We want a six-axis robot arm with a vacuum gripper in the catalogue, for small packing shops that still lift filled foil pouches off a belt and into cartons by hand. They buy one arm, bolt it to a level pedestal and expect to run it two shifts a day. Plan on 600 a year. It's a middle-priced product: buyers compare prices, but a cheap arm that stops their line is no use to them.

The arm has to carry 7 kg at the tool flange, gripper included. The gripper we ship lifts pouches up to 1 kg, must keep hold when one suction point lies on a crease, and must reach the bottom of a carton 180 mm deep. I need 680 mm from the waist axis to the flange, 150° of waist turn each way, and no joint slower than 200°/s. Keep the whole thing under 40 kg and the base under 230 mm wide. If power fails, nothing may sink. The hall is wiped down daily and the arm works over packed food, so no loose cables or hoses outside and nothing that drips.

The pedestal has four M10 threads on a 160 mm square and two 6 mm dowels, 184 mm apart, 92 mm behind the centre. The tool face is ISO 9409-1-31.5-4-M5, so customers can fit their own grippers. The cabinet is a separate job: it gives 200 V three-phase to each motor, 24 V and 5 V; air comes in a 6 mm hose. We have the usual robot builder's shop: assembly benches, lathes, machining centres, sheet-metal work and welding. Outside we can call on foundries of every kind, moulders, platers, heat treaters, and the drive and bearing catalogues.

# The design

**What the joints must carry**

1. **Size for the arm stretched out level.** The links are 330 mm (shoulder to elbow), 320 mm with a 40 mm offset (elbow to wrist) and 87 mm (wrist to flange). The shoulder stands 30 mm ahead of the waist. Reach is 30 + 330 + √(407² + 40²) = 769 mm.

| Axis | Worst static need | Rated / peak N m | Speed |
|---|---|---|---|
| J1 waist | none on a level pedestal | 92 / 277 | 262°/s |
| J2 shoulder | 7 × 9.81 × 0.74 = 51 N m, about 95 with the links | 130 / 333 | 240°/s |
| J3 elbow | 7 × 9.81 × 0.41 = 28 N m, about 38 with the links | 67 / 157 | 300°/s |
| J4 roll | 7 × 9.81 × 0.087 = 6 N m, wrist bent sideways | 28 / 57 | 300°/s |
| J5 bend | 6 N m, about 7 with the wrist | 11 / 34 | 300°/s |
| J6 flange | 1.7 × 9.81 × 0.086 = 1.4 N m, gripper and pouch | 5.4 / 17 | 480°/s |

2. **Strain wave reducers throughout.** One stage gives 50 to 100:1, and its crossed roller bearing carries the next link. A two-stage planetary would be longer, and shoulder and wrist have no length to spare. The price is gear sets in cases made to order.

**Where the motors go**

3. **Waist motor behind the drum.** A coaxial motor 78 mm long would start 44 mm above the floor and end below it, so the base would grow taller, and it would block the cables' way. Instead a 400 W servo stands in a rear box, 105 mm from the axis, and a 1:1 belt turns a hollow reducer. The harness rises through a tube of 20 mm bore. The foot stays 200 mm wide.

4. **Shoulder motor inside the arm.** The reducer's rear face lies 20 mm left of the centre plane. Even a braked 400 W framed servo, 106 mm long, would end 86 mm to the right, beyond the cheek's face at 70. A frameless 750 W motor, with brake and encoder, ends at 45 and leaves the harness a way past it. The other cheek carries a 90 × 115 × 13 bearing on a hollow trunnion. Twelve M6 screws of class 10.9 hold the output: 333 N m on a 33 mm radius needs 10.1 kN of friction, and 12 × 9.2 kN × 0.12 gives 13.

5. **Elbow motor in the upper arm.** A braked 400 W servo lies across the arm, 175 mm from the elbow, so the shoulder lifts it on a shorter lever. A belt under the side cover drives the joint.

6. **Flange motor in the forearm.** The wrist has only 24 mm free between bend gear and bearing, too little for a 40 mm motor. Hung below the 30 mm radius barrel, the motor (55), reducer (31) and flange (7) would put the tool face 123 mm from the bend axis. The payload alone would then take 8.4 of J5's 11 N m. So both wrist motors lie across the forearm. One belt drives J5; the other drives J6 through mitre gears on the J5 axis. The controller must correct J6 whenever J5 moves.

**Stopping a waist that overruns**

7. **A sliding stop.** The moving arm and its drive bring about 135 J by estimate. A fixed stop that yields 5 mm would see 27 kN on average. Here a dog under the turret meets a steel blade at ±172° and pushes its shoe into five polyurethane buffers: about 37 mm of travel at up to 7.5 kN, to be tested. They take 140 J, barely more than the estimate, and a motor still driving adds up to 277 × 37 / 64 = 160 J: before release they must be made stronger, or the drive cut at the stop.

**Holding a creased pouch**

8. **Four cups, each throttled.** A 0.6 mm restrictor at every cup limits the leak of an open one. The other three should keep −0.65 bar: 3 × 0.065 N/mm² × 254 mm² = 50 N, five times a 1 kg pouch's weight. The cups hang on a 12 mm rod, their lips 231 mm below the flange. The top plate with its screw heads and collar takes the first 11 mm, which leaves 220 for the carton.

**Closed skin, cables inside**

9. **Seals on hard tracks.** Lip seals at J1 and J4 run on hardened sleeves, since aluminium necks would wear. PTFE rings at J2, J3 and J5 run on the reducers' ground races. Lids and covers sit on closed-cell foam, with rings or bosses setting its squeeze. The gears get food-grade grease.

10. **Five harnesses instead of one.** They part at plugs under the right shoulder cover and behind the elbow lid. Wires lie loose across the joints: J1 twists them about 1360° a metre, against 1500 allowed for the data pair, the most delicate. Hoses turn in swivels at J1 and J4. The ejector sits in the elbow, and vacuum crosses J5 between two radial seals.

**Making 600 a year**

- Base, turret, upper arm, elbow housing, forearm, wrist body: sand-cast A356, milled and painted. Six sets of die-casting tools are hard to repay at this volume, and milling hollow links from solid wastes most of the block. The shapes carry 1.1° draft and at least 1.5 mm of stock on machined faces.
- Six covers: moulded ABS, because they are doubly curved and need screw wells. Arm covers come in two hands; shoulder and fork covers each serve both sides.
- Lids, connector panel, motor plates, cable brackets: flat laser-cut sheet, without bends.
- Waist hub, shoulder plate, shoulder trunnion: turned C45. Motor housings, smaller trunnions and pulleys: turned 6061.
- Waist stop: milled 42CrMo4, for the blade's bending.
- Tool flange, collars, banjo screws and cup nipples: stainless 303.
- Bought: reducers, servos, frameless kits, belts, bearings, seals, ejector, cups, connectors.

**Putting it together**

1. Bolt the waist reducer into the base; add stop, buffers, cradle, motor and belt. Screw the turret down through its floor.
2. Thread the base harness and fit the connector panel.
3. Lower the upper arm between the cheeks. Push the shoulder drive in from the left and the trunnion from the right.
4. Fit the elbow, its reducer and trunnion, then the arm harness, motor and belt.
5. Push the roll drive into the elbow. Bolt on the forearm through six holes, then plug them.
6. Fit the wrist, bend gear, mitre cartridge and flange reducer; shims set the mesh. Add the wrist motors, ejector and belts.
7. Close battery lid, floor, elbow and covers; screw on the bench-built gripper.

For service, the battery changes from above and the belts of elbow and wrist lie under side covers. The waist belt lies behind the floor lid and loops round the base harness, so to change it the arm must come off its pedestal and the harness must come out. Two M8 threads in the upper arm take lifting eyes.

**Check against the brief**

- 7 kg at the flange: met on static torque with the load's centre at the flange. That centre may lie 78 mm off the flange axis (5.4 / 68.7) or 58 mm out along it ((11 − 1) / 68.7 − 0.087), but not both. Stiffness and full cycles to be tested.
- Reach 680 mm: met, 769; with the flange facing down 30 + 330 + 322 = 682, the wrist at shoulder height.
- Waist 150° each way: met, 170.
- 200°/s: met on ratings; the slowest is J2 at 240.
- Under 40 kg: met by estimate, 35.7 with gripper; to be weighed.
- Base under 230 mm wide: met, 200.
- 1 kg pouch with one cup open: 50 N by estimate, to be tested. With all four open the ejector stays near −0.25 bar, short of the switch's −0.55.
- 180 mm carton: met, 220.
- Nothing sinks without power: missed at J6. J2 to J5 have brakes; J2's holds 2 × 100 = 200 N m before losses and J4's 0.6 × 80 = 48; J3's and J5's must hold 67 / 100 = 0.67 and 11 / 100 = 0.11 N m at the motor, which their supplier has to confirm. A braked J6 motor doesn't fit, and shorted windings only slow a load that hangs off the flange axis. J6 needs a spring-applied brake behind its motor, for more than 5.4 / 50 = 0.11 N m; the forearm may have to grow wider for it. Its room has to be worked out: with a brake as long as J5's the motor would end 47 mm right of the centre plane, and J5's belt starts at 39.5. The plugs lack contacts for its two wires as well. Whether the cups keep a pouch without power is to be tested. A suction valve that closes without current would end the suction, so the ejector has one that opens, and goes on sucking while air lasts.
- No cables or hoses outside: met, but for the supply lines at the rear panel. Wiping and drips: seals to be tested.
- Pedestal: met, 11 mm holes on a 160 mm square, 6 mm dowel holes 184 mm apart and 92 behind the centre. Supplies: met, 200 V, 24 V, 5 V and a 6 mm hose enter at the panel. Tool face: met, four M5 on a 31.5 mm circle round a 20 mm recess. A 5 mm dowel fixed in the flange would stand proud and keep off any gripper with a pin of its own. So the dowel is pressed into our gripper's plate and only slips into the flange, which leaves that hole free for others. A loose pin sets the flange's angle on J6's reducer while the flange is screwed on, and comes out again.
- Two shifts a day: life not shown; for gear sets, bearings and belts it has to be worked out from the packing cycle, for seals and twisted wires tested.
- Middle price: not costed; reducers, frameless kits and castings need quotes before release.

Other trade-offs: only J1 has a hard stop; the rest rely on the controller. A plain limit there can fail, so J2 and J3 get safety-rated ones at the ends of their ranges, and encoders rated for them, which may make cabinet and arm dearer. Gear-set and servo lengths need the suppliers' confirmation, and so does it that these two encoders come in the sizes drawn and can share the bus. Parting a signal plug means zeroing the joints beyond it.

The model that follows doesn't have J6's brake yet; its release waits for it.

design.py (build123d, millimetres) builds the pieces and their assembly, and ends with product, the parts list, where each made piece names the folder of its shop programs. Part 1 of 5:

FILE: design.py
"""Six-axis pouch-packing arm, 7 kg, with a four-cup vacuum gripper."""
import math
from dataclasses import dataclass, replace
from functools import cache

from build123d import *

UP, DOWN, FORE, AFT, LEFT, RIGHT = (0, 0, 1), (0, 0, -1), (1, 0, 0), (-1, 0, 0), (0, 1, 0), (0, -1, 0)
PITCH = {2.5: 0.45, 3: 0.5, 4: 0.7, 5: 0.8, 6: 1, 8: 1.25}
PLAY, WIDE_PLAY, SLIP, TIGHT = 0.04, 0.1, 0.03, 0.01  # off a spigot; off one over 100 mm; off a bonded journal; a bearing's light press, as its maker asks
FLOAT, WIDE_SLIP = 0.02, 0.06  # on a bore: in which a bearing's ring slides; over 100 mm, in which it is bonded
TRAP_ROOM, PILOT_ROOM = 0.3, 0.2  # over a bonded plate or flange that a joint traps, and past a pilot's end: the joint seats on its bolted face alone
STOCK = 2.5  # on the faces of a casting that are machined
DRAFT = 1.1
RING_LEAD = 15  # degrees of the cone that an O-ring is pushed over, ISO 3601-2
GASKET, SQUEEZED, GASKET_WEB, LID_RING = 1.5, 1, 3.5, 6  # closed-cell foam; bosses or rings at the screws set its squeeze


@dataclass(frozen=True)
class Holes:
    """Like holes: their mouths, the way out of the metal, diameter and depth (of the thread, if tapped)."""
    spots: tuple
    out: tuple
    d: float
    depth: float
    kind: str = "drill"  # drill, ream, tap, recess, seat, groove or notch
    blind: bool = False
    head: tuple = ()  # counterbore: diameter, depth
    lead: float = 0  # chamfer at the mouth


@dataclass(frozen=True)
class Round:
    """A turned shape on z = 0: steps of (diameter, up to z); two diameters make a taper."""
    outside: tuple
    inside: tuple = ()
    edge: float = 0.5
    grooves: tuple = ()  # diameter, from, to
    threads: tuple = ()  # male, diameter, pitch, from, to


@dataclass(frozen=True)
class Pulley:
    """An HTD pulley with one flange, which lies on z = 0."""
    teeth: int
    pitch: int
    width: float
    flange: float
    bore: float
    screw: float = 0

    @property
    def d(self):
        return round(self.teeth * self.pitch / math.pi - 2 * HTD[self.pitch]["cord"], 2)


@dataclass(frozen=True)
class Reducer:
    """A strain wave unit: its output face lies on z = 0, the rest below."""
    spline: float  # pitch diameter
    teeth: tuple  # from, to
    case: tuple  # outside of the case as (diameter, down to z), from the output's end
    proud: float  # of the output over the case
    output: tuple  # diameter, thickness
    centre: tuple  # bores in the output as (diameter, down to z)
    shaft: tuple  # outside of the wave generator's shaft as (diameter, down to z)
    bore: float
    flat: tuple  # distance from the axis, from, to
    case_holes: tuple
    output_holes: tuple
    shaft_holes: tuple = ()
    spigot: tuple = ()  # on the output: diameter, height


@dataclass(frozen=True)
class Servo:
    """A square-framed AC servo: its flange lies on z = 0, the shaft points up."""
    frame: int
    stator: float
    brake: float
    encoder: float
    shaft: float
    outlet: tuple = DOWN  # the way the encoder's plug comes out


@dataclass(frozen=True)
class Kit:
    """Frameless motor, brake and encoder of a built-in drive, measured from its housing's rear face."""
    stator: tuple  # outside, bore, stack from, to
    magnets: float  # bore
    brake: tuple  # diameter, length, shaft, flat
    boss: tuple  # diameter, height
    encoder: tuple  # diameter, length, shaft
    brake_circle: float
    encoder_circle: float
    brake_socket: float  # angle
    socket: tuple = ()  # where the stator's socket passes the rear face, if it has no flying leads


def circle(d, count, start=0, at=(0, 0)):
    return tuple(polar(d / 2, start + 360 * k / count, at) for k in range(count))


def polar(r, angle, at=(0, 0)):
    return at[0] + r * math.cos(math.radians(angle)), at[1] + r * math.sin(math.radians(angle))


def corners(a, b, at=(0, 0)):
    return tuple((at[0] + i * a, at[1] + j * b) for i, j in ((1, 1), (-1, 1), (-1, -1), (1, -1)))


def both_sides(*rows):
    """The rows, then their mirror images in x, going on round."""
    return (*rows, *((-x, *rest) for x, *rest in reversed(rows)))


def shifted(rows, at):
    return tuple((u + at[0], v + at[1], *rest) for u, v, *rest in rows)


def on_x(x, points):
    return tuple((x, y, z) for y, z in points)


def on_y(y, points):
    return tuple((x, y, z) for x, z in points)


def on_z(z, points):
    return tuple((x, y, z) for x, y in points)


def ring_lead(rise):
    """The rise and the length of an O-ring's lead-in."""
    return rise, rise / math.tan(math.radians(RING_LEAD))


MIDDLE = ((0, 0),)

# Axes. Each link has x forward and y to the robot's left.
SHOULDER_AHEAD, SHOULDER_HEIGHT, UPPER_ARM, ELBOW_OFFSET, FOREARM, WRIST = 30, 270, 330, 40, 320, 87
POSE = {"J1": 12.5, "J2": 27.5, "J3": 93.5, "J4": 0, "J5": 59, "J6": 0}
RANGE = {"J1": (-170, 170), "J2": (-100, 135), "J3": (-125, 160), "J4": (-190, 190), "J5": (-120, 120), "J6": (-360, 360)}  # the controller's, safety-rated at J2 and J3; only the unbraked J1 has a stop
SHOULDER, ELBOW, ROLL, BEND = (SHOULDER_AHEAD, SHOULDER_HEIGHT), (0, UPPER_ARM), (0, ELBOW_OFFSET), (FOREARM, 0)

# Seats and pilots of the joints, and the bearings opposite their reducers (bore, outside, width); each pilot is bored in line with that bearing's seat
PLATE_SEAT, TRUNNION_SEAT, SHOULDER_SEAT, ELBOW_SEAT, ROLL_SEAT, FORK_SEAT, TWIST_SEAT = 134, 96, 92, 86, 72, 52, 42
WAIST_PILOT, SHOULDER_PILOT, ELBOW_PILOT, ROLL_PILOT, BEND_PILOT, TWIST_PILOT = 80, 80, 28, 50, 12, 12
SHOULDER_BEARING, ELBOW_BEARING, WRIST_BEARING = (90, 115, 13), (60, 78, 10), (25, 37, 7)
END_FLOAT = 0.5  # between such a bearing and its trunnion's shoulder
ELBOW_FLANGE, FORK_FLANGE, ELBOW_OUTPUT, BEND_OUTPUT = 107, 64, 63, 36

# Running seals, each on a hard track
LIP_SEALS = {"Waist seal": (140, 160, 12), "Roll seal": (60, 72, 8), "Shoulder shaft seal": (18, 26, 4), "Roll shaft seal": (24, 32, 4), "Roll bore seal": (19, 25, 4),
             "Inner union seal": (25, 37, 4), "Outer union seal": (45, 52, 4)}  # track, seat, width
SLEEVE_WALL, SLEEVE_LEAD, WAIST_SLEEVE_LONG, ROLL_SLEEVE_LONG = 2.5, (4, 5.5), 20, 15  # the lead-in: less on the diameter, length
SHOULDER_TRACK, ELBOW_TRACK, BEND_TRACK = 112, 85, 50  # PTFE rings in the castings run on the ground outer races of these three reducers
SEAL_GAP, GLAND, GLAND_WIDE, GLAND_SQUEEZE = 0.4, 5, 2.2, 0.4  # bore and groove over the track's diameter; the groove's width; what it takes off the ring's free section

# Zeroing: a dowel clocks each output, but at J6 a loose 5 mm pin, which comes out once the flange is screwed on; a gauge pin crosses J1 and J2 at 0 and J3 at 90 degrees, and at 0 notches line up across J4 and J5, and the wrist's lower notch with the tool flange's dowel hole
DOWEL, DOWEL_IN, GAUGE_PIN, NOTCH = 4, 4, 4, 3
DOWEL_PRESSED_IN = ("Waist hub", "J2 flexspline", "Elbow housing", "J4 flexspline", "Wrist body")  # no anvil reaches into the closed reducers of J1, J3 and J5, so their dowels slip into them
BLANK, BLANK_RIBS, BLANK_LONG = 6, 6.2, 4  # flush plugs in holes that only a tool passes

# Belts, 1:1
HTD = {5: {"cord": 0.57, "root": 1.65, "tip": 0.5, "depth": 2.2, "tooth": 1.5, "high": 2.06, "back": 1.7, "belt": 9},  # radii and depth of the groove; radius and height of the tooth
       3: {"cord": 0.38, "root": 0.95, "tip": 0.3, "depth": 1.3, "tooth": 0.85, "high": 1.17, "back": 1.2, "belt": 6}}
KEYS = {14: (5, 10, 3, 2.3), **dict.fromkeys((6, 8, 9), (2, 6, 1.2, 1))}  # DIN 6885 A, by shaft: width, length, depth in the shaft and in the hub; the hollow 9 takes the next smaller key
CENTRES = {"J1": 105, "J3": 175, "J5": 144, "J6": 102}
WAIST_PULLEY, WAIST_INPUT_PULLEY = Pulley(32, 5, 10, 1.5, 14, 5), Pulley(32, 5, 10, 1.5, 26)
ELBOW_PULLEY, WRIST_PULLEY = Pulley(20, 5, 10, 1.5, 14, 4), Pulley(20, 3, 7, 1, 8, 3)
INPUT_SPIGOT, INPUT_CIRCLE = 29, circle(36, 4, 45)
INPUT_PULLEY_HOLES = Holes(on_z(0, INPUT_CIRCLE), DOWN, 3.4, 11.5, head=(6, 3.5))

# Base
FOOT, FOOT_HIGH, FOOT_CORNER, FOOT_PAD, FOOT_BLEND, RELIEF = 200, 14, 10, 30, 1.5, 4.5
NOOK, NOOK_CORNER, NOOK_FLOOR, BOLT_SQUARE = 38, 18, 12, 160
DRUM, DRUM_TOP, DRUM_BORE = 176, 166, 158
BOX = both_sides((51, 40, 9), (51, 102, 9), (18, 154, 9))  # corners of the rear box: x, y, radius
BOX_TOP, BOX_WALL, BOX_BACK, PANEL_PAD = 156, 6, 164, 57
DECK, DECK_TOP, DECK_GAP = 52, 62, (66, 72)
FOOT_SPOTS = Holes(on_z(FOOT_HIGH, corners(BOLT_SQUARE / 2, BOLT_SQUARE / 2)), UP, 32, FOOT_HIGH - NOOK_FLOOR, "recess")
FOOT_BOLTS = Holes(on_z(0, corners(BOLT_SQUARE / 2, BOLT_SQUARE / 2)), DOWN, 11, FOOT_HIGH)  # for the M10 bolts that seat in the four nooks
FOOT_DOWELS = Holes(on_z(0, both_sides((92, 92))), DOWN, 6, 7, "ream", blind=True)
WAIST_RADIUS = 62.5
WAIST_CIRCLE = circle(2 * WAIST_RADIUS, 12, 75)
WAIST_SEAL_SEAT = Holes(on_z(DRUM_TOP, MIDDLE), UP, LIP_SEALS["Waist seal"][1], 13, "seat", lead=0.5)
WAIST_ZERO = Holes(((-86, 0, 120),), AFT, BLANK, 10, "ream")
DECK_FACE = Holes(on_z(DECK_TOP + STOCK, MIDDLE), UP, 144, STOCK, "recess")
DECK_SEAT = Holes(on_z(DECK_TOP, MIDDLE), UP, 100, DECK_TOP - DECK, "seat", lead=0.5)
DECK_TAPS = Holes(on_z(DECK + 1, WAIST_CIRCLE), DOWN, 6, DECK_TOP - DECK - 1 + STOCK, "tap")
DECK_EARTH = replace(DECK_TAPS, spots=on_z(DECK + 1, [polar(WAIST_RADIUS, 30)]), d=4)
WAIST_PLATE_SLOTS = both_sides((41, -24), (41, -2))
MOTOR_PADS, MOTOR_PAD = both_sides((41, 92)), (12, 36)
MOTOR_PAD_TAPS = Holes(on_z(DECK, ((x, y + CENTRES["J1"]) for x, y in WAIST_PLATE_SLOTS)), DOWN, 5, DECK_TOP - DECK - 1, "tap")
TIE_PITCH, TIE_LENGTH, SHORT_TIE, TIE_BAR, TIE_WIDE, TIE_THICK = 22, 46, 20, 12, 14, 3
DECK_POST, CAP_POST, BOARD_POST, BAY_POST = 30, 25, 5, 20
BOARD, BOARD_CORNER, BOARD_THICK, BOARD_Y, BOARD_SCREWS = (62, 35), 3, 1.6, 115, both_sides((26, -11))
CELL_Y, CELL_PEGS = 7, ((-23.25, 13), (23.25, 1))  # of the AA holder
BOTTOM_SCREWS = both_sides(polar(83, -72), polar(83, -18), polar(83, 30), (54, 98), (22, 155))
BOTTOM_TAPS = Holes(on_z(RELIEF, BOTTOM_SCREWS), DOWN, 3, 7, "tap", blind=True)
HATCH, HATCH_DEEP = both_sides((33, 101, 5), (29, 129, 5)), 13
HATCH_SCREWS = both_sides((48, 101), (19, 150))
HATCH_TAPS = Holes(on_z(BOX_TOP, HATCH_SCREWS), UP, 3, 7, "tap", blind=True)
HATCH_LID = both_sides((50, 97, 6), (50, 102, 6), (18, 153, 6))
PANEL, PANEL_WINDOW, PANEL_MIDDLE, PANEL_THICK, WINDOW_CORNER = (56, 140), (34, 122), 80, 6, 7
PANEL_SCREWS = both_sides(*((23, z) for z in (-64, -22, 22, 64)))
PANEL_TAPS = Holes(on_y(BOX_BACK, ((x, z + PANEL_MIDDLE) for x, z in PANEL_SCREWS)), LEFT, 3, 6, "tap", blind=True)
POWER_AT, SIGNAL_AT, BREATHER_AT, EARTH_AT, AIR_AT = (0, 43), (0, -5), (8, -30), (-7, -30), (-7, -53)
SHELLS = {20: {"flange": 36.5, "screws": 29.4, "barrel": 30.4, "cut-out": 31, "front": 31.75, "contacts": 39},
          18: {"flange": 33.3, "screws": 27, "barrel": 27, "cut-out": 27.7, "front": 28.6, "contacts": 32}}  # MIL-DTL-26482; neither plug enters the other shell
RECEPTACLES = {"Power receptacle": (20, POWER_AT), "Signal receptacle": (18, SIGNAL_AT)}
LID = 1.5

# Turret
DISC, DISC_BLEND, FLOOR, FLOOR_TOP, FLOOR_WALL, SKIRT_BORE, SKIRT_END = 167, 2, 167, 178, 7, 112, 128
SKIRT = LIP_SEALS["Waist seal"][0] - 2 * SLEEVE_WALL - WIDE_PLAY
CHEEK_IN, CHEEK_OUT, RING, CAP_SEAT = 37, 72, 66, 72.6
CAP_GASKET = 3
CHEEK_FACE = CHEEK_OUT - CAP_GASKET * SQUEEZED / GASKET
CHEEK = ((RING - 1, CHEEK_IN), (RING, CHEEK_IN + 1), (RING, 57), (71, 58.5), (74, 62), (74, 67), (72.5, CHEEK_FACE))  # radius, y
NECK = ((*SHOULDER, RING - 1.5), (-48, 202.5, -24), (-100, 168, 8), (100, 168, 8), (68, 191.5, -13))
NECK_WAY = ((43, 158), (53, 158), (67, 180), (67, 200), (43, 200))  # y, z of the cable way in each neck
HUB_CIRCLE, WAIST_OUTPUT_CIRCLE, TUBE_CIRCLE = circle(123, 8, 22.5), circle(52, 8, 22.5), circle(31.5, 2)
HUB_DOWEL, WAIST_DOWEL, SHOULDER_DOWEL = circle(123, 1), circle(66, 1), circle(66, 1)
SKIRT_SEAT = Holes(on_z(SKIRT_END, MIDDLE), DOWN, SKIRT_BORE, 4, "seat", lead=0.5)
SKIRT_TAPS = Holes(on_z(SKIRT_END, HUB_CIRCLE), DOWN, 6, 12, "tap", blind=True)
SKIRT_DOWEL = Holes(on_z(SKIRT_END, HUB_DOWEL), DOWN, DOWEL + SLIP, DOWEL_IN + 1, "ream", blind=True)
FLOOR_HOLE = Holes(on_z(FLOOR_TOP - FLOOR_WALL - 1, MIDDLE), DOWN, 66, FLOOR_WALL + 2, "seat")  # for the driver
FLOOR_LEAD = ring_lead(0.5)  # under the plug's head; its ring is squeezed 0.4
PLATE_CIRCLE, SHOULDER_OUTPUT_CIRCLE = circle(123, 12, 0), circle(66, 12, 15)
SHOULDER_ZERO = PLATE_CIRCLE[7:8]  # the gauge pin takes the place of this screw
TRUNNION_CIRCLE, CAP_CIRCLE, TURRET_TIE, TURRET_TIE_ANGLE = circle(108, 6, 45), circle(104, 3, 75), 53, 255
TURRET_TIE_HOLES = tuple(polar(s * TIE_PITCH / 2, TURRET_TIE_ANGLE + 90, polar(TURRET_TIE, TURRET_TIE_ANGLE)) for s in (1, -1))
PLUG_PLATE_SPAN, PLUG_PLATE_POST, PLUG_PAD, PLUG_PAD_AT, PLUG_PLATE_TIE = 106, 15, (16, 54), (-5, 25), 32  # the harnesses of base and arm meet under the right cover
PLUG_PLATE_SCREWS, COUPLING, COUPLING_AT, COUPLING_EYE, COUPLING_EYE_THICK = circle(PLUG_PLATE_SPAN, 2), (9, 26), -14, 8, 5.2
PLATE_Y, SHOULDER_OUTPUT_Y, PLATE_THICK, TRUNNION_Y, TRUNNION_FLANGE = 64, 77, 14, 47, 6
LEFT_CHEEK = (Holes(on_y(CHEEK_FACE, [SHOULDER]), LEFT, PLATE_SEAT, CHEEK_FACE - PLATE_Y, "seat", lead=0.5),
              Holes(on_y(PLATE_Y, [SHOULDER]), LEFT, SHOULDER_TRACK + SEAL_GAP, PLATE_Y - CHEEK_IN + 1, "seat", lead=0.5),
              Holes(on_y(PLATE_Y, shifted(PLATE_CIRCLE, SHOULDER)), LEFT, 5, 12, "tap", blind=True))
SHOULDER_GLAND = Holes(on_y(42, [SHOULDER]), LEFT, SHOULDER_TRACK + GLAND, GLAND_WIDE, "groove")
CHEEK_ZERO = Holes(on_y(PLATE_Y, shifted(SHOULDER_ZERO, SHOULDER)), LEFT, GAUGE_PIN, PLATE_Y - CHEEK_IN, "ream")
RIGHT_CHEEK = (Holes(on_y(-CHEEK_FACE, [SHOULDER]), RIGHT, 121, CHEEK_FACE - TRUNNION_Y, "recess", lead=0.5),
               Holes(on_y(-TRUNNION_Y, [SHOULDER]), RIGHT, TRUNNION_SEAT, TRUNNION_Y - CHEEK_IN + 1, "seat", lead=0.5),
               Holes(on_y(-TRUNNION_Y, shifted(TRUNNION_CIRCLE, SHOULDER)), RIGHT, 5, TRUNNION_Y - CHEEK_IN, "tap"))

# Upper arm: outlines are taut round circles (x, z, radius; hollow if negative)
BARREL, BARREL_HALF, FORK_IN, ARM_HALF, ARM_WALL = 66, 34, 52, 66, 5.5
ARM_MID = ((*ELBOW, 65), (-52, 86, 13), (11, 78, 8), (68, 262, -20))
ARM_SIDE = ((*ELBOW, 63), (-50, 119, 13), (10, 119, 13), (68, 262, -22))
ARM_CROWN = ((*ELBOW, 52), (-28, 158, 20), (-8, 158, 20), (68, 262, -33))
ARM_RISE = ((ARM_HALF + SQUEEZED, 0), (72, 0.17), (77, 0.5), (81.5, 1))  # y, share of the way from side to crown
TONGUE = ((0, 0, BARREL), (42, 76, -20), (0, 100, 20), (-44, 100, 19))
GATE_FLAT = 0.6 - BARREL  # where the ingate is milled off
SLOT_FLOOR, SLOT_SLOPE, SLOT_OVER_MOTOR, SLOT_BROW, SLOT_CHIN = 222, 40, 35.5, 26, (35, 140)
ELBOW_MOTOR = (-17, UPPER_ARM - math.sqrt(CENTRES["J3"] ** 2 - 17 ** 2))
ELBOW_PLATE_Y, ELBOW_PLATE_ROOM, ELBOW_PLATE_SLOTS = 62, 1.6, tuple(polar(39, SLOT_SLOPE + a) for a in (0, 90, 180))
ELBOW_PLATE = tuple((*polar(r, SLOT_SLOPE + a), e) for r, a, e in ((39, 0, 6.5), (35, 45, 6), (39, 90, 6.5), (35, 135, 6), (39, 180, 6.5), (35, 225, 6), (35, 315, 6)))
ELBOW_SCREWS = circle(96, 10, 90)
ARM_SCREWS = (*shifted(ELBOW_SCREWS[:1], ELBOW), (-51, 280), (36, 275), (9, 124), (-53, 118))  # three round the elbow, one in each lower corner
SHOULDER_CIRCLE, ELBOW_OUTPUT_CIRCLE, ELBOW_DOWEL = circle(102, 12), circle(42, 8, 22.5), circle(53, 1, 180)
ELBOW_TOP, ELBOW_CIRCLE, ELBOW_TRUNNION_CIRCLE, ELBOW_FLANGE_Y = ELBOW_SCREWS[:1], ELBOW_SCREWS[1:], ELBOW_SCREWS[1::2], 60
ELBOW_ZERO = ELBOW_SCREWS[4:5]  # behind a set screw in the trunnion
ARM_TIE, ROOT_TIE = (-10, 224), (0, 51)
LIFT_AT = (-63, 262)  # seats for two M8 swivel eye bolts, over the folded arm's centre of gravity
LIFTING_TAPS = Holes(on_x(LIFT_AT[0], both_sides(((FORK_IN + ARM_HALF) / 2, LIFT_AT[1]))), AFT, 8, 16, "tap", blind=True)
ARM_CLAMPS = tuple(Holes(on_y(s * 60.5, ((17, 206), (-40, 117.5))), (0, s, 0), 6.6, 12) for s in (1, -1))  # hold the casting while it is milled
SHOULDER_FLANGE_Y, SHOULDER_FLANGE_BACK = 16, 3
ARM_SEAT = Holes(on_y(SHOULDER_FLANGE_Y, MIDDLE), LEFT, SHOULDER_SEAT, SHOULDER_FLANGE_Y - SHOULDER_FLANGE_BACK, "seat", lead=0.5)
ROOT_TIE_TAPS = Holes(on_y(SHOULDER_FLANGE_Y, circle(TIE_PITCH, 2, 0, ROOT_TIE)), LEFT, 3, ARM_SEAT.depth, "tap")
BARREL_ZERO = Holes(on_y(BARREL_HALF, SHOULDER_ZERO), LEFT, GAUGE_PIN, 6, "ream", blind=True)
ARM_ZERO = Holes(on_y(-ELBOW_FLANGE_Y, shifted(ELBOW_ZERO, ELBOW)), RIGHT, GAUGE_PIN, ELBOW_FLANGE_Y - FORK_IN, "ream")
ARM_LEFT = (Holes(on_y(BARREL_HALF, MIDDLE), LEFT, SHOULDER_TRACK + SEAL_GAP, BARREL_HALF - SHOULDER_FLANGE_Y, "recess", lead=0.5),
            Holes(on_y(SHOULDER_FLANGE_Y, SHOULDER_CIRCLE), LEFT, 5, ARM_SEAT.depth, "tap"),
            Holes(on_y(ARM_HALF, [ELBOW]), LEFT, ELBOW_FLANGE + 1, ARM_HALF - ELBOW_FLANGE_Y, "recess", lead=0.5),
            Holes(on_y(ELBOW_FLANGE_Y, [ELBOW]), LEFT, ELBOW_SEAT, ELBOW_FLANGE_Y - FORK_IN + 1, "seat", lead=0.5),
            Holes(on_y(ELBOW_FLANGE_Y, shifted(ELBOW_CIRCLE, ELBOW)), LEFT, 5, ELBOW_FLANGE_Y - FORK_IN, "tap"),
            Holes(on_y(ELBOW_PLATE_Y, ((x + ELBOW_MOTOR[0], z + ELBOW_MOTOR[1]) for x, z in ELBOW_PLATE_SLOTS)), LEFT, 4, 8, "tap", blind=True),
            Holes(on_y(ARM_HALF, ARM_SCREWS[1:]), LEFT, 4, 7, "tap", blind=True))
ARM_RIGHT = (Holes(on_y(-BARREL_HALF, MIDDLE), RIGHT, SHOULDER_BEARING[1] + WIDE_SLIP, SHOULDER_BEARING[2], "seat", lead=0.5),
             Holes(on_y(-ARM_HALF, [ELBOW]), RIGHT, ELBOW_FLANGE + 1, ARM_HALF - ELBOW_FLANGE_Y, "recess", lead=0.5),
             Holes(on_y(-ELBOW_FLANGE_Y, [ELBOW]), RIGHT, ELBOW_SEAT, ELBOW_FLANGE_Y - FORK_IN + 1, "seat", lead=0.5),
             Holes(on_y(-ELBOW_FLANGE_Y, shifted(ELBOW_TRUNNION_CIRCLE, ELBOW)), RIGHT, 5, ELBOW_FLANGE_Y - FORK_IN, "tap"),
             Holes(on_y(-ARM_HALF, circle(TIE_PITCH, 2, 0, ARM_TIE)), RIGHT, 3, 7, "tap", blind=True),
             Holes(on_y(-ARM_HALF, ARM_SCREWS[1:]), RIGHT, 4, 7, "tap", blind=True))
ARM_EARTH = Holes(on_y(-ARM_HALF, [(-32, 215)]), RIGHT, 4, 5, "tap", blind=True)

# Elbow housing and forearm share one crowned section
SEAM, SEAM_GAP, HALF, EDGE, WALL = 140, 1, 50, 18, 5
CROWN = ((0, 0), (6, 0.007), (12, 0.016), (18, 0.028), (24, 0.046), (30, 0.078), (35, 0.13), (39, 0.215), (42, 0.32), (47, 0.62), (HALF, 1))  # y, share of EDGE
BACK_LEAN, ELBOW_BARREL = 8, 63
ELBOW_MID = ((170, 72.5, 8), (-18, 59, 30), (*polar(ELBOW_BARREL - 10, 180 - BACK_LEAN, polar(65, 90 - BACK_LEAN)), 10), (0, 0, ELBOW_BARREL), (82, -31, -22), (170, 9, 8))
ELBOW_SIDE = ((170, 54.5, 8), (-10, 38, 30), (-38, 46, 9), (0, 0, ELBOW_BARREL - 2), (88, -13, -22), (170, 27, 8))
ELBOW_OUTPUT_Y, WEB_Y, BULKHEAD, BULKHEAD_BACK = 14, 6, 91, 82
BACK_LID, BACK_WINDOW, BACK_UP, BACK_SUNK, BACK_DEEP = (78, 62), (66, 44), 32, 3.5, 7  # ties, plugs, earth screw and ejector lie just behind this window
BACK_SCREWS, BACK_EARTH = corners(26, 26), (26, -15)
EJECTOR, EJECTOR_AT, EJECTOR_PAD, EJECTOR_SCREWS = (24, 36, 16), (-19, 2), 9, ((-7, 13), (-7, 1))  # on a pad in the elbow, seen through the window
EJECTOR_PORTS, EJECTOR_PORT_HIGH, EXHAUST, EXHAUST_AT = (-10.5, -0.5), 6, 8, (0, -8)  # supply and vacuum, which lies on the J4 axis; the exhaust leaves through the lid
BRACKET_ANGLE, BRACKET_TIE, BRACKET_FEET = 190, 47, 33.4  # round the J3 axis, and from it
BRACKET_SCREWS = tuple(polar(BRACKET_FEET, angle) for angle in (BRACKET_ANGLE - 25, BRACKET_ANGLE + 25, 75, 122))  # of the harness bracket, and of the plug bracket
ROLL_TIE, ROLL_TIE_ANGLE, PLUG_POST, PLUG_POST_AT = (-28, 62), -15, 35, (-20, 49)
ROLL_CIRCLE, ROLL_OUTPUT_CIRCLE, ROLL_DOWEL = circle(64, 8, 22.5), circle(40, 6), circle(41, 1, 90)
ELBOW_LEFT = (Holes(on_y(HALF, MIDDLE), LEFT, ELBOW_TRACK + SEAL_GAP, HALF - ELBOW_OUTPUT_Y - 2, "seat", lead=0.5),
              Holes(on_y(ELBOW_OUTPUT_Y + 2, MIDDLE), LEFT, ELBOW_OUTPUT + 1, 2, "recess"),
              Holes(on_y(ELBOW_OUTPUT_Y, MIDDLE), LEFT, ELBOW_PILOT, ELBOW_OUTPUT_Y - WEB_Y, "seat", lead=0.5),
              Holes(on_y(HALF - 3, MIDDLE), LEFT, ELBOW_TRACK + GLAND, GLAND_WIDE, "groove"),
              Holes(on_y(ELBOW_OUTPUT_Y, ELBOW_OUTPUT_CIRCLE), LEFT, 6.6, ELBOW_OUTPUT_Y - WEB_Y + STOCK),
              Holes(on_y(ELBOW_OUTPUT_Y, ELBOW_DOWEL), LEFT, DOWEL - TIGHT, DOWEL_IN + 0.5, "ream", blind=True))
ELBOW_RIGHT = (Holes(on_y(-HALF, MIDDLE), RIGHT, ELBOW_BEARING[1] - 2 * TIGHT, ELBOW_BEARING[2], "seat", lead=0.5),
               Holes(on_y(10 - HALF, MIDDLE), RIGHT, 73, 5, "recess"),
               Holes(on_y(WEB_Y - STOCK, MIDDLE), RIGHT, 72.5, STOCK, "recess"),
               Holes(on_y(WEB_Y, BRACKET_SCREWS), RIGHT, 3, 6, "tap", blind=True),
               Holes(on_y(-HALF, ELBOW_ZERO), RIGHT, GAUGE_PIN, 6, "ream", blind=True))
ELBOW_FRONT = (Holes(on_x(SEAM, [ROLL]), FORE, ROLL_SEAT, SEAM - BULKHEAD, "seat", lead=0.5),
               Holes(on_x(BULKHEAD, [ROLL]), FORE, 57, BULKHEAD - BULKHEAD_BACK + 1, "recess", lead=0.5),
               Holes(on_x(BULKHEAD, shifted(ROLL_CIRCLE, ROLL)), FORE, 3, BULKHEAD - BULKHEAD_BACK, "tap"))

FORE_ROOT, FORE_TIP = 42, 37.5  # half heights
SLOT, SLOT_END, SLOT_CORNER, FORE_HALF = 52, 244, 9, 35
ROLL_OUTPUT, FORE_NECK = 124, LIP_SEALS["Roll seal"][0] - 2 * SLEEVE_WALL - PLAY
ELBOW_NOTCH, FORE_NOTCH = Holes(((SEAM, 0, ELBOW_OFFSET - FORE_ROOT),), FORE, NOTCH, 4, "notch"), Holes(((SEAM + SEAM_GAP, 0, -FORE_ROOT),), AFT, NOTCH, 4, "notch")
FORK_NOTCH = Holes(((FOREARM, -FORE_HALF, -36.5),), RIGHT, NOTCH, FORE_HALF - SLOT / 2 + 1, "notch")
BAY, BAY_HALF, BAY_ROOF, BAY_SIDE = (147, 240), 26.5, 34.5, 27  # the motors' room
MOTOR_DROP, WRIST_PLATE_SLOT, BAY_POST_HIGH = 5, 30.5, 23
BEND_MOTOR, TWIST_MOTOR = ((FOREARM - math.sqrt(CENTRES[j] ** 2 - MOTOR_DROP ** 2), -MOTOR_DROP) for j in ("J5", "J6"))
FORK_SCREWS = ((151, 31), (151, -31), (294, 27), (294, -27))  # the front pair stands close behind the wrist's flanges and holds the cover's nose down
FORK_CIRCLE, FORK_FLANGE_Y = circle(58, 6), 31
FORE_REAR = (Holes(on_x(ROLL_OUTPUT - 2, MIDDLE), AFT, ROLL_PILOT, 2, "seat", lead=0.5),
             Holes(on_x(ROLL_OUTPUT, MIDDLE), AFT, 31, BAY[0] - ROLL_OUTPUT + STOCK + 1, "recess"),
             Holes(on_x(ROLL_OUTPUT, ROLL_OUTPUT_CIRCLE), AFT, 4.5, BAY[0] - ROLL_OUTPUT + STOCK),
             Holes(on_x(ROLL_OUTPUT, ROLL_DOWEL), AFT, DOWEL + SLIP, DOWEL_IN + 1, "ream", blind=True))
DRIVER_HOLES = Holes(on_x(SLOT_END + 3, ROLL_OUTPUT_CIRCLE), FORE, BLANK, SLOT_END + 3 - BAY[1])  # a straight driver reaches the roll screws through them; plugged flush
FORE_LEFT, FORE_RIGHT = ((Holes(on_y(s * FORE_HALF, [BEND]), (0, s, 0), FORK_FLANGE + 0.5, FORE_HALF - FORK_FLANGE_Y, "recess"),
                          Holes(on_y(s * FORK_FLANGE_Y, [BEND]), (0, s, 0), FORK_SEAT, FORK_FLANGE_Y - SLOT / 2 + 1, "seat", lead=0.3),
                          Holes(on_y(s * FORK_FLANGE_Y, shifted(FORK_CIRCLE, BEND)), (0, s, 0), 3, FORK_FLANGE_Y - SLOT / 2, "tap"),
                          Holes(on_y(s * FORE_HALF, ((motor[0], z) for z in (WRIST_PLATE_SLOT, -WRIST_PLATE_SLOT))), (0, s, 0), 3, 7, "tap", blind=True),
                          Holes(on_y(s * FORE_HALF, FORK_SCREWS), (0, s, 0), 3, 6, "tap", blind=True)) for s, motor in ((1, TWIST_MOTOR), (-1, BEND_MOTOR)))
FORE_EARTH = Holes(on_y(-FORE_HALF, [(253, 19)]), RIGHT, 4, 5, "tap", blind=True)

# Wrist
SHIM = 0.5  # under the wrist trunnion and under the J6 reducer: each is picked from 0.3 to 0.8 to set the mitre gears' mesh
WRIST_HALF, WRIST_END, BEND_OUTPUT_Y, TWIST_OUTPUT, TWIST_CASE = 25, 66 - SHIM, 17, 80, 55
WRIST_BARREL = ((30.5, -WRIST_HALF - STOCK), (30.5, -19.5), (28, -17.5), (28, 19), (30, 21), (30, WRIST_HALF + STOCK))  # radius, y
WRIST_NECK = ((23.5, -20), (24.5, -44), (26.5, -57), (28.4, -58), (29, -59.5), (29, -WRIST_END - STOCK))  # radius, z; it ends in a lip
AIR_RING, AIR_GROOVE, AIR_WAY, AIR_TUBE = 21.8, (3.6, 3), 2.5, 4
WRIST_BEARING_Y, UNION_Y, UNION_PORT = 10.5, 21, 19  # the vacuum crosses J5 between two radial seals, each lip 1 or more from the ends of its track
UNION_RIM_Y = WRIST_BEARING_Y + WRIST_BEARING[2] + LIP_SEALS["Inner union seal"][2]
BEND_OUTPUT_CIRCLE, BEND_DOWEL, TWIST_CIRCLE = both_sides(*(polar(11, angle) for angle in (-45, 0, 45))), ((0, 11),), circle(49, 16)
BEND_WEB, BEND_RECESS = 3.5, 7
WRIST_RIGHT = (Holes(on_y(-WRIST_HALF, MIDDLE), RIGHT, BEND_TRACK + SEAL_GAP, BEND_RECESS, "seat", lead=0.3),
               Holes(on_y(BEND_RECESS - WRIST_HALF, MIDDLE), RIGHT, BEND_OUTPUT + 1, WRIST_HALF - BEND_RECESS - BEND_OUTPUT_Y, "recess"),
               Holes(on_y(-BEND_OUTPUT_Y, MIDDLE), RIGHT, BEND_PILOT, BEND_WEB, "seat", lead=0.3),
               Holes(on_y(1.5 - WRIST_HALF, MIDDLE), RIGHT, BEND_TRACK + GLAND, GLAND_WIDE, "groove"),
               Holes(on_y(-BEND_OUTPUT_Y, BEND_OUTPUT_CIRCLE), RIGHT, 4.5, 6),
               Holes(on_y(-BEND_OUTPUT_Y, BEND_DOWEL), RIGHT, DOWEL - TIGHT, BEND_WEB, "ream"))
WRIST_LEFT = (Holes(on_y(WRIST_HALF, MIDDLE), LEFT, LIP_SEALS["Outer union seal"][1], WRIST_HALF - UNION_RIM_Y, "seat", lead=0.5),
              Holes(on_y(UNION_RIM_Y, MIDDLE), LEFT, WRIST_BEARING[1] - TIGHT, UNION_RIM_Y - WRIST_BEARING_Y, "seat", lead=0.3),
              Holes(on_y(WRIST_BEARING_Y, MIDDLE), LEFT, 30, WRIST_BEARING_Y + BEND_OUTPUT_Y - BEND_WEB, "recess"),
              Holes(on_y(UNION_Y, [(0, AIR_RING)]), LEFT, AIR_WAY, UNION_Y + 1, blind=True))
UNION_RIM = 2 * AIR_RING - AIR_GROOVE[0]
UNION_GROOVES = ((WRIST_LEFT[0].d, UNION_RIM, UNION_Y, UNION_RIM_Y), (2 * AIR_RING + AIR_GROOVE[0], UNION_RIM, UNION_Y - AIR_GROOVE[1], UNION_Y))  # the outer seal's floor; the vacuum's way
MITRE_PORT = Holes(((-28, 5, -4.5),), AFT, 8, 16, "tap")  # to see the mesh and to grease it
BEND_NOTCH, TWIST_NOTCH = Holes(((-WRIST_BARREL[0][0], -WRIST_HALF, 0),), RIGHT, NOTCH, 8, "notch"), Holes(((-WRIST_NECK[-1][0], 0, -WRIST_END),), DOWN, NOTCH, 4, "notch")
WRIST_BELOW = (Holes(on_z(-WRIST_END, MIDDLE), DOWN, TWIST_SEAT, 18, "seat", lead=0.5),
               Holes(on_z(18 - WRIST_END, MIDDLE), DOWN, 23, 39, "recess"),
               Holes(on_z(-WRIST_END, TWIST_CIRCLE), DOWN, 2.5, 6, "tap", blind=True),
               Holes(on_z(14, MIDDLE), DOWN, 7, 9, blind=True, head=(10, 5)))
MITRE_MODULE, MITRE_TEETH, MITRE_FACE, MITRE_HUB, MITRE_BACK, PINION_BORE, WHEEL_BORE = 0.8, 24, 4, 16, 18, 6, 9

# Tool flange, ISO 9409-1-31.5-4-M5
TOOL_CIRCLE, TOOL_DOWEL, FLANGE_CIRCLE = circle(31.5, 4, 45), circle(31.5, 1, 180), circle(32.5, 8, 22.5)
FLANGE = Round(((40 - PLAY, WRIST - TWIST_OUTPUT), (TWIST_PILOT - PLAY, WRIST - TWIST_OUTPUT + 2)), ((20, 4), (4.2, WRIST - TWIST_OUTPUT), (6.4, WRIST - TWIST_OUTPUT + 2)), 0.3)
FLANGE_HOLES = (Holes(on_z(0, TOOL_CIRCLE), DOWN, 5, WRIST - TWIST_OUTPUT, "tap"), Holes(on_z(0, TOOL_DOWEL), DOWN, 5 + TIGHT, WRIST - TWIST_OUTPUT, "ream"),
                Holes(on_z(0, FLANGE_CIRCLE), DOWN, 3.4, WRIST - TWIST_OUTPUT, head=(6, 3.2)))

# Gripper, from the flange's face
OFFSET_PLATE, OFFSET_WIDE, OFFSET_THICK, OFFSET_CORNER, ROD_AT = (-38, 111), 80, 6, 14, 86
CHANNEL, CHANNEL_DEEP, STRIP, STRIP_EYE, STRIP_THICK = 5, 3.5, 10, 20, 1  # the vacuum's way under the plate
OFFSET_SPIGOT = (20 - PLAY, 2.8)
OFFSET_HOLES = (Holes(on_z(-OFFSET_THICK, TOOL_CIRCLE), DOWN, 5.5, OFFSET_THICK), Holes(on_z(-OFFSET_THICK, MIDDLE), DOWN, 4.2, OFFSET_THICK + 3),
                Holes(on_z(-OFFSET_THICK, [(ROD_AT, 0)]), DOWN, 12.2, OFFSET_THICK))
OFFSET_DOWEL = Holes(on_z(0, TOOL_DOWEL), UP, 5 - TIGHT, 3.8, "ream", blind=True)  # blind, so that the dowel can't drop on the food
GRIPPER_TURN, BLOCK_TOP, BLOCK, BLOCK_HIGH, CUP_PLATE, CUP_PLATE_THICK = -5, -126, 40, 33, (64, 96), 8
BLOCK_CORNER, CUP_PLATE_CORNER = 1.5, 3
STEM_AHEAD, STEM_ASIDE, STEM_LONG, WASHER = 20, 35, 42, 1.6
STEMS = corners(STEM_AHEAD, STEM_ASIDE)
ROD_END, ROD_TOP, ROD_D = BLOCK_TOP - 12, 5, 12
ROD_LONG = ROD_TOP - ROD_END
ROD = Round(((ROD_D, ROD_LONG),), ((6, ROD_LONG - 6), (7, ROD_LONG)), 0.6, ((10, ROD_LONG - 10.5, ROD_LONG - 7.5),), ((True, ROD_D, 1, 0, 20), (True, ROD_D, 1, ROD_LONG, ROD_LONG - 19)))
ROD_PORT = Holes(((-5, 0, ROD_LONG - 9),), AFT, AIR_WAY, 10)
ROD_PLUG = Round(((7 - PLAY, 5), (ROD_D - 1.5, 6.5)), edge=0.4)  # the nuts' threads pass over its head
RING_NUT = Round(((38, 6),), ((ROD_D, 6),), 0.6, threads=((False, ROD_D, 1, 6, 0),))
COLLAR = Round(((26, 3), ((26, 22), 5)), ((ROD_D, 5),), threads=((False, ROD_D, 1, 5, 0),))
STEM = Round(((10, STEM_LONG),), ((6, 10), (5, STEM_LONG - 10), (6, STEM_LONG)), 0.3, threads=((False, 6, 1, 0, 10), (False, 6, 1, STEM_LONG, STEM_LONG - 10)))
BANJO = Round(((6, 19), (14, 22.5), ((14, 11), 24)), ((2, 15), (0, 24)), 0.5, ((4.7, 10, 16),), ((True, 6, 1, 0, 10),))
BANJO_PORT, BANJO_FLATS, SPANNER = Holes(((-2.35, 0, 13.4),), AFT, 1.5, 4.7), 20.5, 12
NIPPLE = Round((((5.5, 7), 3), (7, 5), (14, 10), (6, 17)), ((3, 17),), 0.4, ((5.5, 3, 5), (4.6, 10, 12)), ((True, 6, 1, 17, 12),))
# An open cup draws 2.7 of the ejector's 12 l/min through its restrictor: the other three keep -0.65 bar and hold 50 N. With all four open the ejector
# stays near -0.25 bar, short of its switch's -0.55. The strainer before each orifice is not drawn
RESTRICTOR_IN, ORIFICE = 3, 0.6
RESTRICTOR = Round(((3 - PLAY, RESTRICTOR_IN), (4.5, 14)), ((2, 4), (3.2, 13), (ORIFICE, 14)), 0)
CUP = ((4.5, 0), (4.5, -5), (8.5, -7.5), (5.5, -10), (10, -15), (9, -15), (4.2, -10), (7, -7.5), (3.3, -5.5), (2.6, -5), (3.3, -2), (2.6, -2), (2.6, 0))  # radius, z
CUP_PLATE_TOP = CUP_PLATE_THICK + BLOCK_HIGH
CUP_PLATE_HOLES = (Holes(on_z(0, STEMS), DOWN, 6.6, CUP_PLATE_THICK), Holes(on_z(CUP_PLATE_TOP, MIDDLE), UP, 11, BLOCK_HIGH - 6, blind=True),
                   Holes(on_z(CUP_PLATE_TOP, MIDDLE), UP, 5, BLOCK_HIGH + 4.5, blind=True))
ROD_SOCKET = 15  # depth of the M12 x 1 thread
GALLERIES = (*(Holes(on_x(s * CUP_PLATE[0] / 2, both_sides((STEM_ASIDE, CUP_PLATE_THICK / 2))), (s, 0, 0), 4.2, CUP_PLATE[0] / 2 + 1, blind=True) for s in (1, -1)),
             *(Holes(on_y(s * CUP_PLATE[1] / 2, [(0, CUP_PLATE_THICK / 2)]), (0, s, 0), 4.2, CUP_PLATE[1] / 2, blind=True) for s in (1, -1)))
GALLERY_TAPS = tuple(replace(way, d=5, depth=6, kind="tap") for way in GALLERIES)

# Turned pieces inside
WAIST_OUTPUT = 116
DOG_HIGH, HUB_THICK, HUB_PILOT = 8, 16, 4
HUB_FACE, HUB_TOP = DOG_HIGH + HUB_PILOT, DOG_HIGH + HUB_THICK
# Past its range the hub's dog drives the waist stop round its greased channel, between liner and roof, into five polyurethane buffers.
# Links, payload and the motor's side bring up to 135 J; the buffers take 140 J in 37 mm, at 7.5 kN.
OVERRUN, STOP_SPAN, STOP_PLAY = 2, 28, 0.3  # spans are degrees each way
DOG_SPAN = (180 - RANGE["J1"][1] - OVERRUN) / 2  # and the span of the stop's blade
BUFFER, BUFFER_HIGH, BUFFER_AT, BUFFER_PITCH, BUFFERS = (12, 21, 3), 20, 64, 19.7, 5  # a buffer's plan: across, along, corner
CRADLE_BORE, CRADLE_D, CRADLE_HIGH, LINER = 114, 147, 28, 1.5
STOP_WAY, STOP_WAY_HIGH, STOP_WAY_SPAN, BLADE_SLOT, BLADE_SLOT_SPAN = 70.6, 25, STOP_SPAN + BUFFERS * BUFFER_PITCH, 67.5, 42  # outer radii
STOP_HIGH = CRADLE_HIGH + DOG_HIGH
CRADLE, CRADLE_SCREWS = Round(((CRADLE_D, CRADLE_HIGH),), (((CRADLE_BORE + 2, CRADLE_BORE), 2.5), (CRADLE_BORE, CRADLE_HIGH))), tuple(polar(WAIST_RADIUS, angle) for angle in (135, 165, 195, 225))
CRADLE_HOLES = Holes(on_z(CRADLE_HIGH, CRADLE_SCREWS), UP, 6.6, CRADLE_HIGH, head=(14, 6.2))
WAIST_HUB = Round(((136, HUB_TOP), (SKIRT_BORE - WIDE_PLAY, HUB_TOP + 3)), ((CRADLE_BORE, DOG_HIGH), (WAIST_PILOT, HUB_FACE), (24.2, HUB_TOP), (102, HUB_TOP + 3)))  # its rim is milled away but for the dog
WAIST_HUB_HOLES = (Holes(on_z(DOG_HIGH, HUB_CIRCLE), DOWN, 6.6, HUB_THICK, head=(10.5, 6.5)), Holes(on_z(HUB_FACE, WAIST_OUTPUT_CIRCLE), DOWN, 9, HUB_TOP - HUB_FACE),
                   Holes(on_z(HUB_FACE, TUBE_CIRCLE), DOWN, 3, HUB_TOP - HUB_FACE, "tap"),
                   Holes(on_z(HUB_FACE, WAIST_DOWEL), DOWN, DOWEL - TIGHT, DOWEL_IN + 0.5, "ream", blind=True))
HUB_JIG_HOLES = (Holes(on_z(HUB_TOP, HUB_DOWEL), UP, DOWEL - TIGHT, DOWEL_IN + 0.5, "ream", blind=True), Holes(((0, -68, HUB_TOP - HUB_THICK / 2),), RIGHT, BLANK, 8, "ream", blind=True))
WAIST_TUBE_LONG = 97
WAIST_TUBE = Round(((24, WAIST_TUBE_LONG), (38, WAIST_TUBE_LONG + 3)), (((22.5, 20), 4), (20, WAIST_TUBE_LONG - 2), ((20, 24), WAIST_TUBE_LONG + 3)), 0.3)
WAIST_TUBE_HOLES = (Holes(on_z(WAIST_TUBE_LONG + 3, TUBE_CIRCLE), UP, 3.4, 3),)
FLOOR_GROOVE = (1.4, 4.2)  # keeps the ring below the lead-in
FLOOR_PLUG = Round(((FLOOR_HOLE.d + 0.08, 6), ((71, 69), 7.5)), ((56, 4), (0, 7.5)), grooves=((62.8, *FLOOR_GROOVE),))
PLATE_DISH, PLATE_WEB, PLATE_BOSS = SHOULDER_OUTPUT_Y - PLATE_Y, 6, 4.5  # the web lies over the reducer's case, the boss on its output
PLATE_HIGH = PLATE_DISH + PLATE_BOSS
SHOULDER_PLATE = Round(((PLATE_SEAT - WIDE_PLAY, PLATE_THICK), (90, PLATE_HIGH)), ((SHOULDER_TRACK + 1, PLATE_THICK - PLATE_WEB), (SHOULDER_PILOT, PLATE_DISH), (0, PLATE_HIGH)))
SHOULDER_PLATE_HOLES = (Holes(on_z(PLATE_THICK, PLATE_CIRCLE), UP, 5.5, PLATE_THICK, head=(9, 5)), Holes(on_z(PLATE_HIGH, SHOULDER_OUTPUT_CIRCLE), UP, 6.6, PLATE_BOSS),
                        Holes(on_z(PLATE_THICK, ((x, -z) for x, z in CAP_CIRCLE)), UP, 4, PLATE_WEB, "tap"), Holes(on_z(PLATE_HIGH, SHOULDER_DOWEL), UP, DOWEL + SLIP, PLATE_BOSS, "ream"))
TRUNNION_LONG = TRUNNION_Y + TRUNNION_FLANGE - BARREL_HALF + SHOULDER_BEARING[2]
SHOULDER_TRUNNION = Round(((SHOULDER_BEARING[0] - SLIP, SHOULDER_BEARING[2] + END_FLOAT), (TRUNNION_SEAT - PLAY, TRUNNION_LONG - TRUNNION_FLANGE), (120, TRUNNION_LONG)),
                          (((87, 84), 3), (84, TRUNNION_LONG - 5), ((84, 90), TRUNNION_LONG)))
SHOULDER_TRUNNION_HOLES = tuple(Holes(on_z(TRUNNION_LONG, spots), UP, d, TRUNNION_FLANGE, kind) for spots, d, kind in (
    (TRUNNION_CIRCLE, 5.5, "drill"), (CAP_CIRCLE, 4, "tap"), (TURRET_TIE_HOLES + PLUG_PLATE_SCREWS, 3, "tap"), ([polar(TURRET_TIE, 300)], 4, "tap")))
ELBOW_TRUNNION = Round(((ELBOW_BEARING[0] - SLIP, ELBOW_BEARING[2] + END_FLOAT), (65, 12), (ELBOW_SEAT - PLAY, 20), (ELBOW_FLANGE, 26)), (((56, 52), 3), (52, 14), ((52, 76), 26)))

ELBOW_TRUNNION_HOLES = (Holes(on_z(26, ELBOW_TRUNNION_CIRCLE), UP, 5.5, 6), Holes(on_z(26, ELBOW_TOP), UP, 4, 6, "tap"), Holes(on_z(26, ELBOW_ZERO), UP, 5, 6, "tap"))
WRIST_TRUNNION_Y, WRIST_TRUNNION_LONG = 11, 24
WRIST_TRUNNION = Round((((24, WRIST_BEARING[0] - SLIP), 1), (WRIST_BEARING[0] - SLIP, 9.5), ((44, 45), 10.5), (45, 15), (FORK_SEAT - PLAY, 20 + SHIM), (FORK_FLANGE, WRIST_TRUNNION_LONG)),
                       ((18, 7), (13 + SLIP, 12), (11, 19), (13 + SLIP, WRIST_TRUNNION_LONG)), 0.3)
UNION_RECESS = (41.5, WRIST_BEARING[0] + 0.2, 9.5, 12)  # the inner seal stands inside the outer one's track
WRIST_TRUNNION_HOLES = (Holes(on_z(WRIST_TRUNNION_LONG, FORK_CIRCLE), UP, 3.4, 4 - SHIM), Holes(on_z(WRIST_TRUNNION_LONG, [(0, -UNION_PORT)]), UP, AIR_WAY, WRIST_TRUNNION_LONG - UNION_RECESS[3]),
                        Holes(on_z(WRIST_TRUNNION_LONG, [(0, -UNION_PORT)]), UP, 5, 5, "tap", blind=True))
MITRE_SHAFT = Round(((PINION_BORE - TIGHT, 10.5), ((PINION_BORE - TIGHT, 6 + TIGHT / 2), 11), (6 + TIGHT / 2, 28), (8 - TIGHT, 40)), edge=0.3)
MITRE_SHAFT_FLATS = ((3.5, 32, 40),)  # distance from the axis, from, to
ROLL_TUBE_LONG, ROLL_TUBE_D, ROLL_TUBE_FLANGE = 89, 15.5, (33, 1.5)  # bonded in the reducer's output, where the forearm traps its flange; over 100 N at its mouth leave it clear of the shaft
ROLL_TUBE = Round(((ROLL_TUBE_D - PLAY, ROLL_TUBE_LONG - ROLL_TUBE_FLANGE[1]), (ROLL_TUBE_FLANGE[0] - WIDE_PLAY, ROLL_TUBE_LONG)), (((14.2, 13), 2), (13, ROLL_TUBE_LONG - 2), ((13, 16), ROLL_TUBE_LONG)), 0.3)
VACUUM_TUBE, VACUUM_TUBE_WALL, VACUUM_TUBE_TOP = 101, 0.5, 19
VACUUM_TUBE_LEAD = ring_lead(0.3)  # on the end that enters the ring in the tool flange
TUBE_BUSH = Round(((10 - SLIP, 4), (7, 14)), ((AIR_TUBE + SLIP, 14),), 0.3)

# Built-in drives. A seal plate in the mouth of each motor housing keeps the gear's grease from motor, brake and encoder
SHOULDER_MOTOR_Y, ROLL_MOTOR_X = -13, 62
END_TURNS, END_TURN_INSET = 3.5, 2.5  # potted, and 1.5 or more from the housing on every side
KITS = {"J2": Kit((85, 52, 9, 26), 40, (56, 20, 12, 5), (34, 5), (40, 12, 8), 49, 32, 130, polar(34.8, 160)),
        "J4": Kit((50, 32, 9, 23), 26, (52, 13, 22, 10.5), (36, 2), (42, 10, 20), 45, 36, 300)}
SHOULDER_MOUTH, ROLL_MOUTH = 88, 53
SEAL_PLATE_LONG, SEAL_BACK = 4.7, 0.7  # and the lip that its seal is pressed against
SHOULDER_HOUSING = Round(((34 - PLAY, 5), (56, 6), ((85, SHOULDER_SEAT - PLAY), 9.5), (SHOULDER_SEAT - PLAY, 34), (110, 40)),  # the harness passes its rear corner
                         ((24, 2), (28 + SLIP, 9), (83, 14), (85, 36), (SHOULDER_MOUTH, 40)))
SHOULDER_HOUSING_HOLES = (Holes(on_z(40, SHOULDER_CIRCLE), UP, 5.5, 6), Holes(on_z(5, circle(KITS["J2"].brake_circle, 3, 90)), DOWN, 3, 4, "tap"), Holes(on_z(6, [KITS["J2"].socket]), DOWN, 13, 3))
SHOULDER_SEAL_PLATE = Round(((32, 3), (SHOULDER_MOUTH - PLAY, SEAL_PLATE_LONG)), ((21, SEAL_BACK), (LIP_SEALS["Shoulder shaft seal"][1], SEAL_PLATE_LONG)), 0.3)
SHOULDER_SHAFT_HARD, ROLL_SHAFT_HARD = (59, 64), (50, 80.2)  # hardened and ground under the seals
# Under load a wave generator draws its shaft into the cup. A snap ring behind the rear bearing holds it back; it has no lugs, so it clears the thin bearing's seal
REAR_BEARING_AT, SNAP_GROOVES = {"J2": 28, "J4": 23}, {"J2": 14.4, "J4": 24}  # from the shaft's tail; diameters for SW 15 and SW 25
SNAP_THICK, SNAP_WIDE, SNAP_GAP, SNAP_GROOVE, SNAP_LAND = 1.2, 1.75, 3, 1.3, 3  # the groove's width; the seat runs on this far behind the bearing
SNAP_SEATS = {j: (SNAP_GROOVES[j], z - SNAP_GROOVE, z) for j, z in REAR_BEARING_AT.items()}
SHOULDER_SHAFT = Round(((8 - PLAY, 10), (12 - TIGHT, REAR_BEARING_AT["J2"] - SNAP_LAND), (15 + TIGHT, 35), (18, 40), (40 - PLAY, 57), (20, 59), (18, 64), ((18, 17), 65), (14 - PLAY, 81), (10, 107), (8 + TIGHT / 2, 114)),
                       edge=0.4, grooves=(SNAP_SEATS["J2"],))
SHOULDER_SHAFT_FLATS = ((5, 10, 22), (6, 65, 81))
ROLL_HOUSING = Round(((36 - PLAY, 2), (56, 31), (ROLL_SEAT - PLAY, 35)), ((30, 2), (32 + SLIP, 6), (48, 11), (50, 33.5), (ROLL_MOUTH, 35)), 0.4)
ROLL_HOUSING_HOLES = (Holes(on_z(35, ROLL_CIRCLE), UP, 3.4, 4), Holes(on_z(2, circle(KITS["J4"].brake_circle, 3, 90)), DOWN, 3, 4, "tap"), Holes(((0, -28, 9),), RIGHT, 5, 5))
ROLL_SEAL_PLATE = Round(((36, 3.5), (ROLL_MOUTH - PLAY, SEAL_PLATE_LONG)), ((27, SEAL_BACK), (LIP_SEALS["Roll shaft seal"][1], SEAL_PLATE_LONG)), 0.3)
ROLL_SHAFT = Round(((20 - PLAY, 10), (22 - TIGHT, REAR_BEARING_AT["J4"] - SNAP_LAND), (25 + TIGHT, 27), (27, 32), (26 - PLAY, 50), (24, 57), ((24, 23), 58), (21 - PLAY, 72), (20 + TIGHT, 76), (19, 80.2), ((19, 18.2), 81)),
                   ((16.5, 81),), 0.3, (SNAP_SEATS["J4"],))
ROLL_SHAFT_FLATS = ((10.5, 10, 19), (10, 58, 72))
WAVE_WASHERS, WAVE_FITTED, WAVE_FREE, WAVE_STRIP = {"J2": (21.6, 18), "J4": (26.6, 24)}, 1, 1.4, 0.4  # each preloads its motor's bearings through the floating front ring

# Bought drives. The servos have stock lengths; short shafts, tapped flanges and sockets that face the rear are ordered with them.
# Each reducer is a catalogue gear set, at its own pitch diameter and cup length, in a case made to order: long cups in J1 to J3, flat ones in J4 and J5
# Anaerobic flange sealant closes the bolted faces that grease reaches: under the cases of J2 and J4, both sides of the wheel shim, and on the outputs of J2 and J6
FRAMES = {60: {"corner": 78, "pilot": 50, "circle": 70, "screw": 5, "shaft": 14}, 40: {"corner": 53, "pilot": 30, "circle": 46, "screw": 4, "shaft": 8}}
SERVOS = {"J1": Servo(60, 62, 0, 16, 18), "J3": Servo(60, 62, 28, 16, 15), "J5": Servo(40, 42, 27, 13, 11, FORE), "J6": Servo(40, 42, 0, 13, 11)}
BRAKED = sorted([*KITS, *(j for j, servo in SERVOS.items() if servo.brake)])
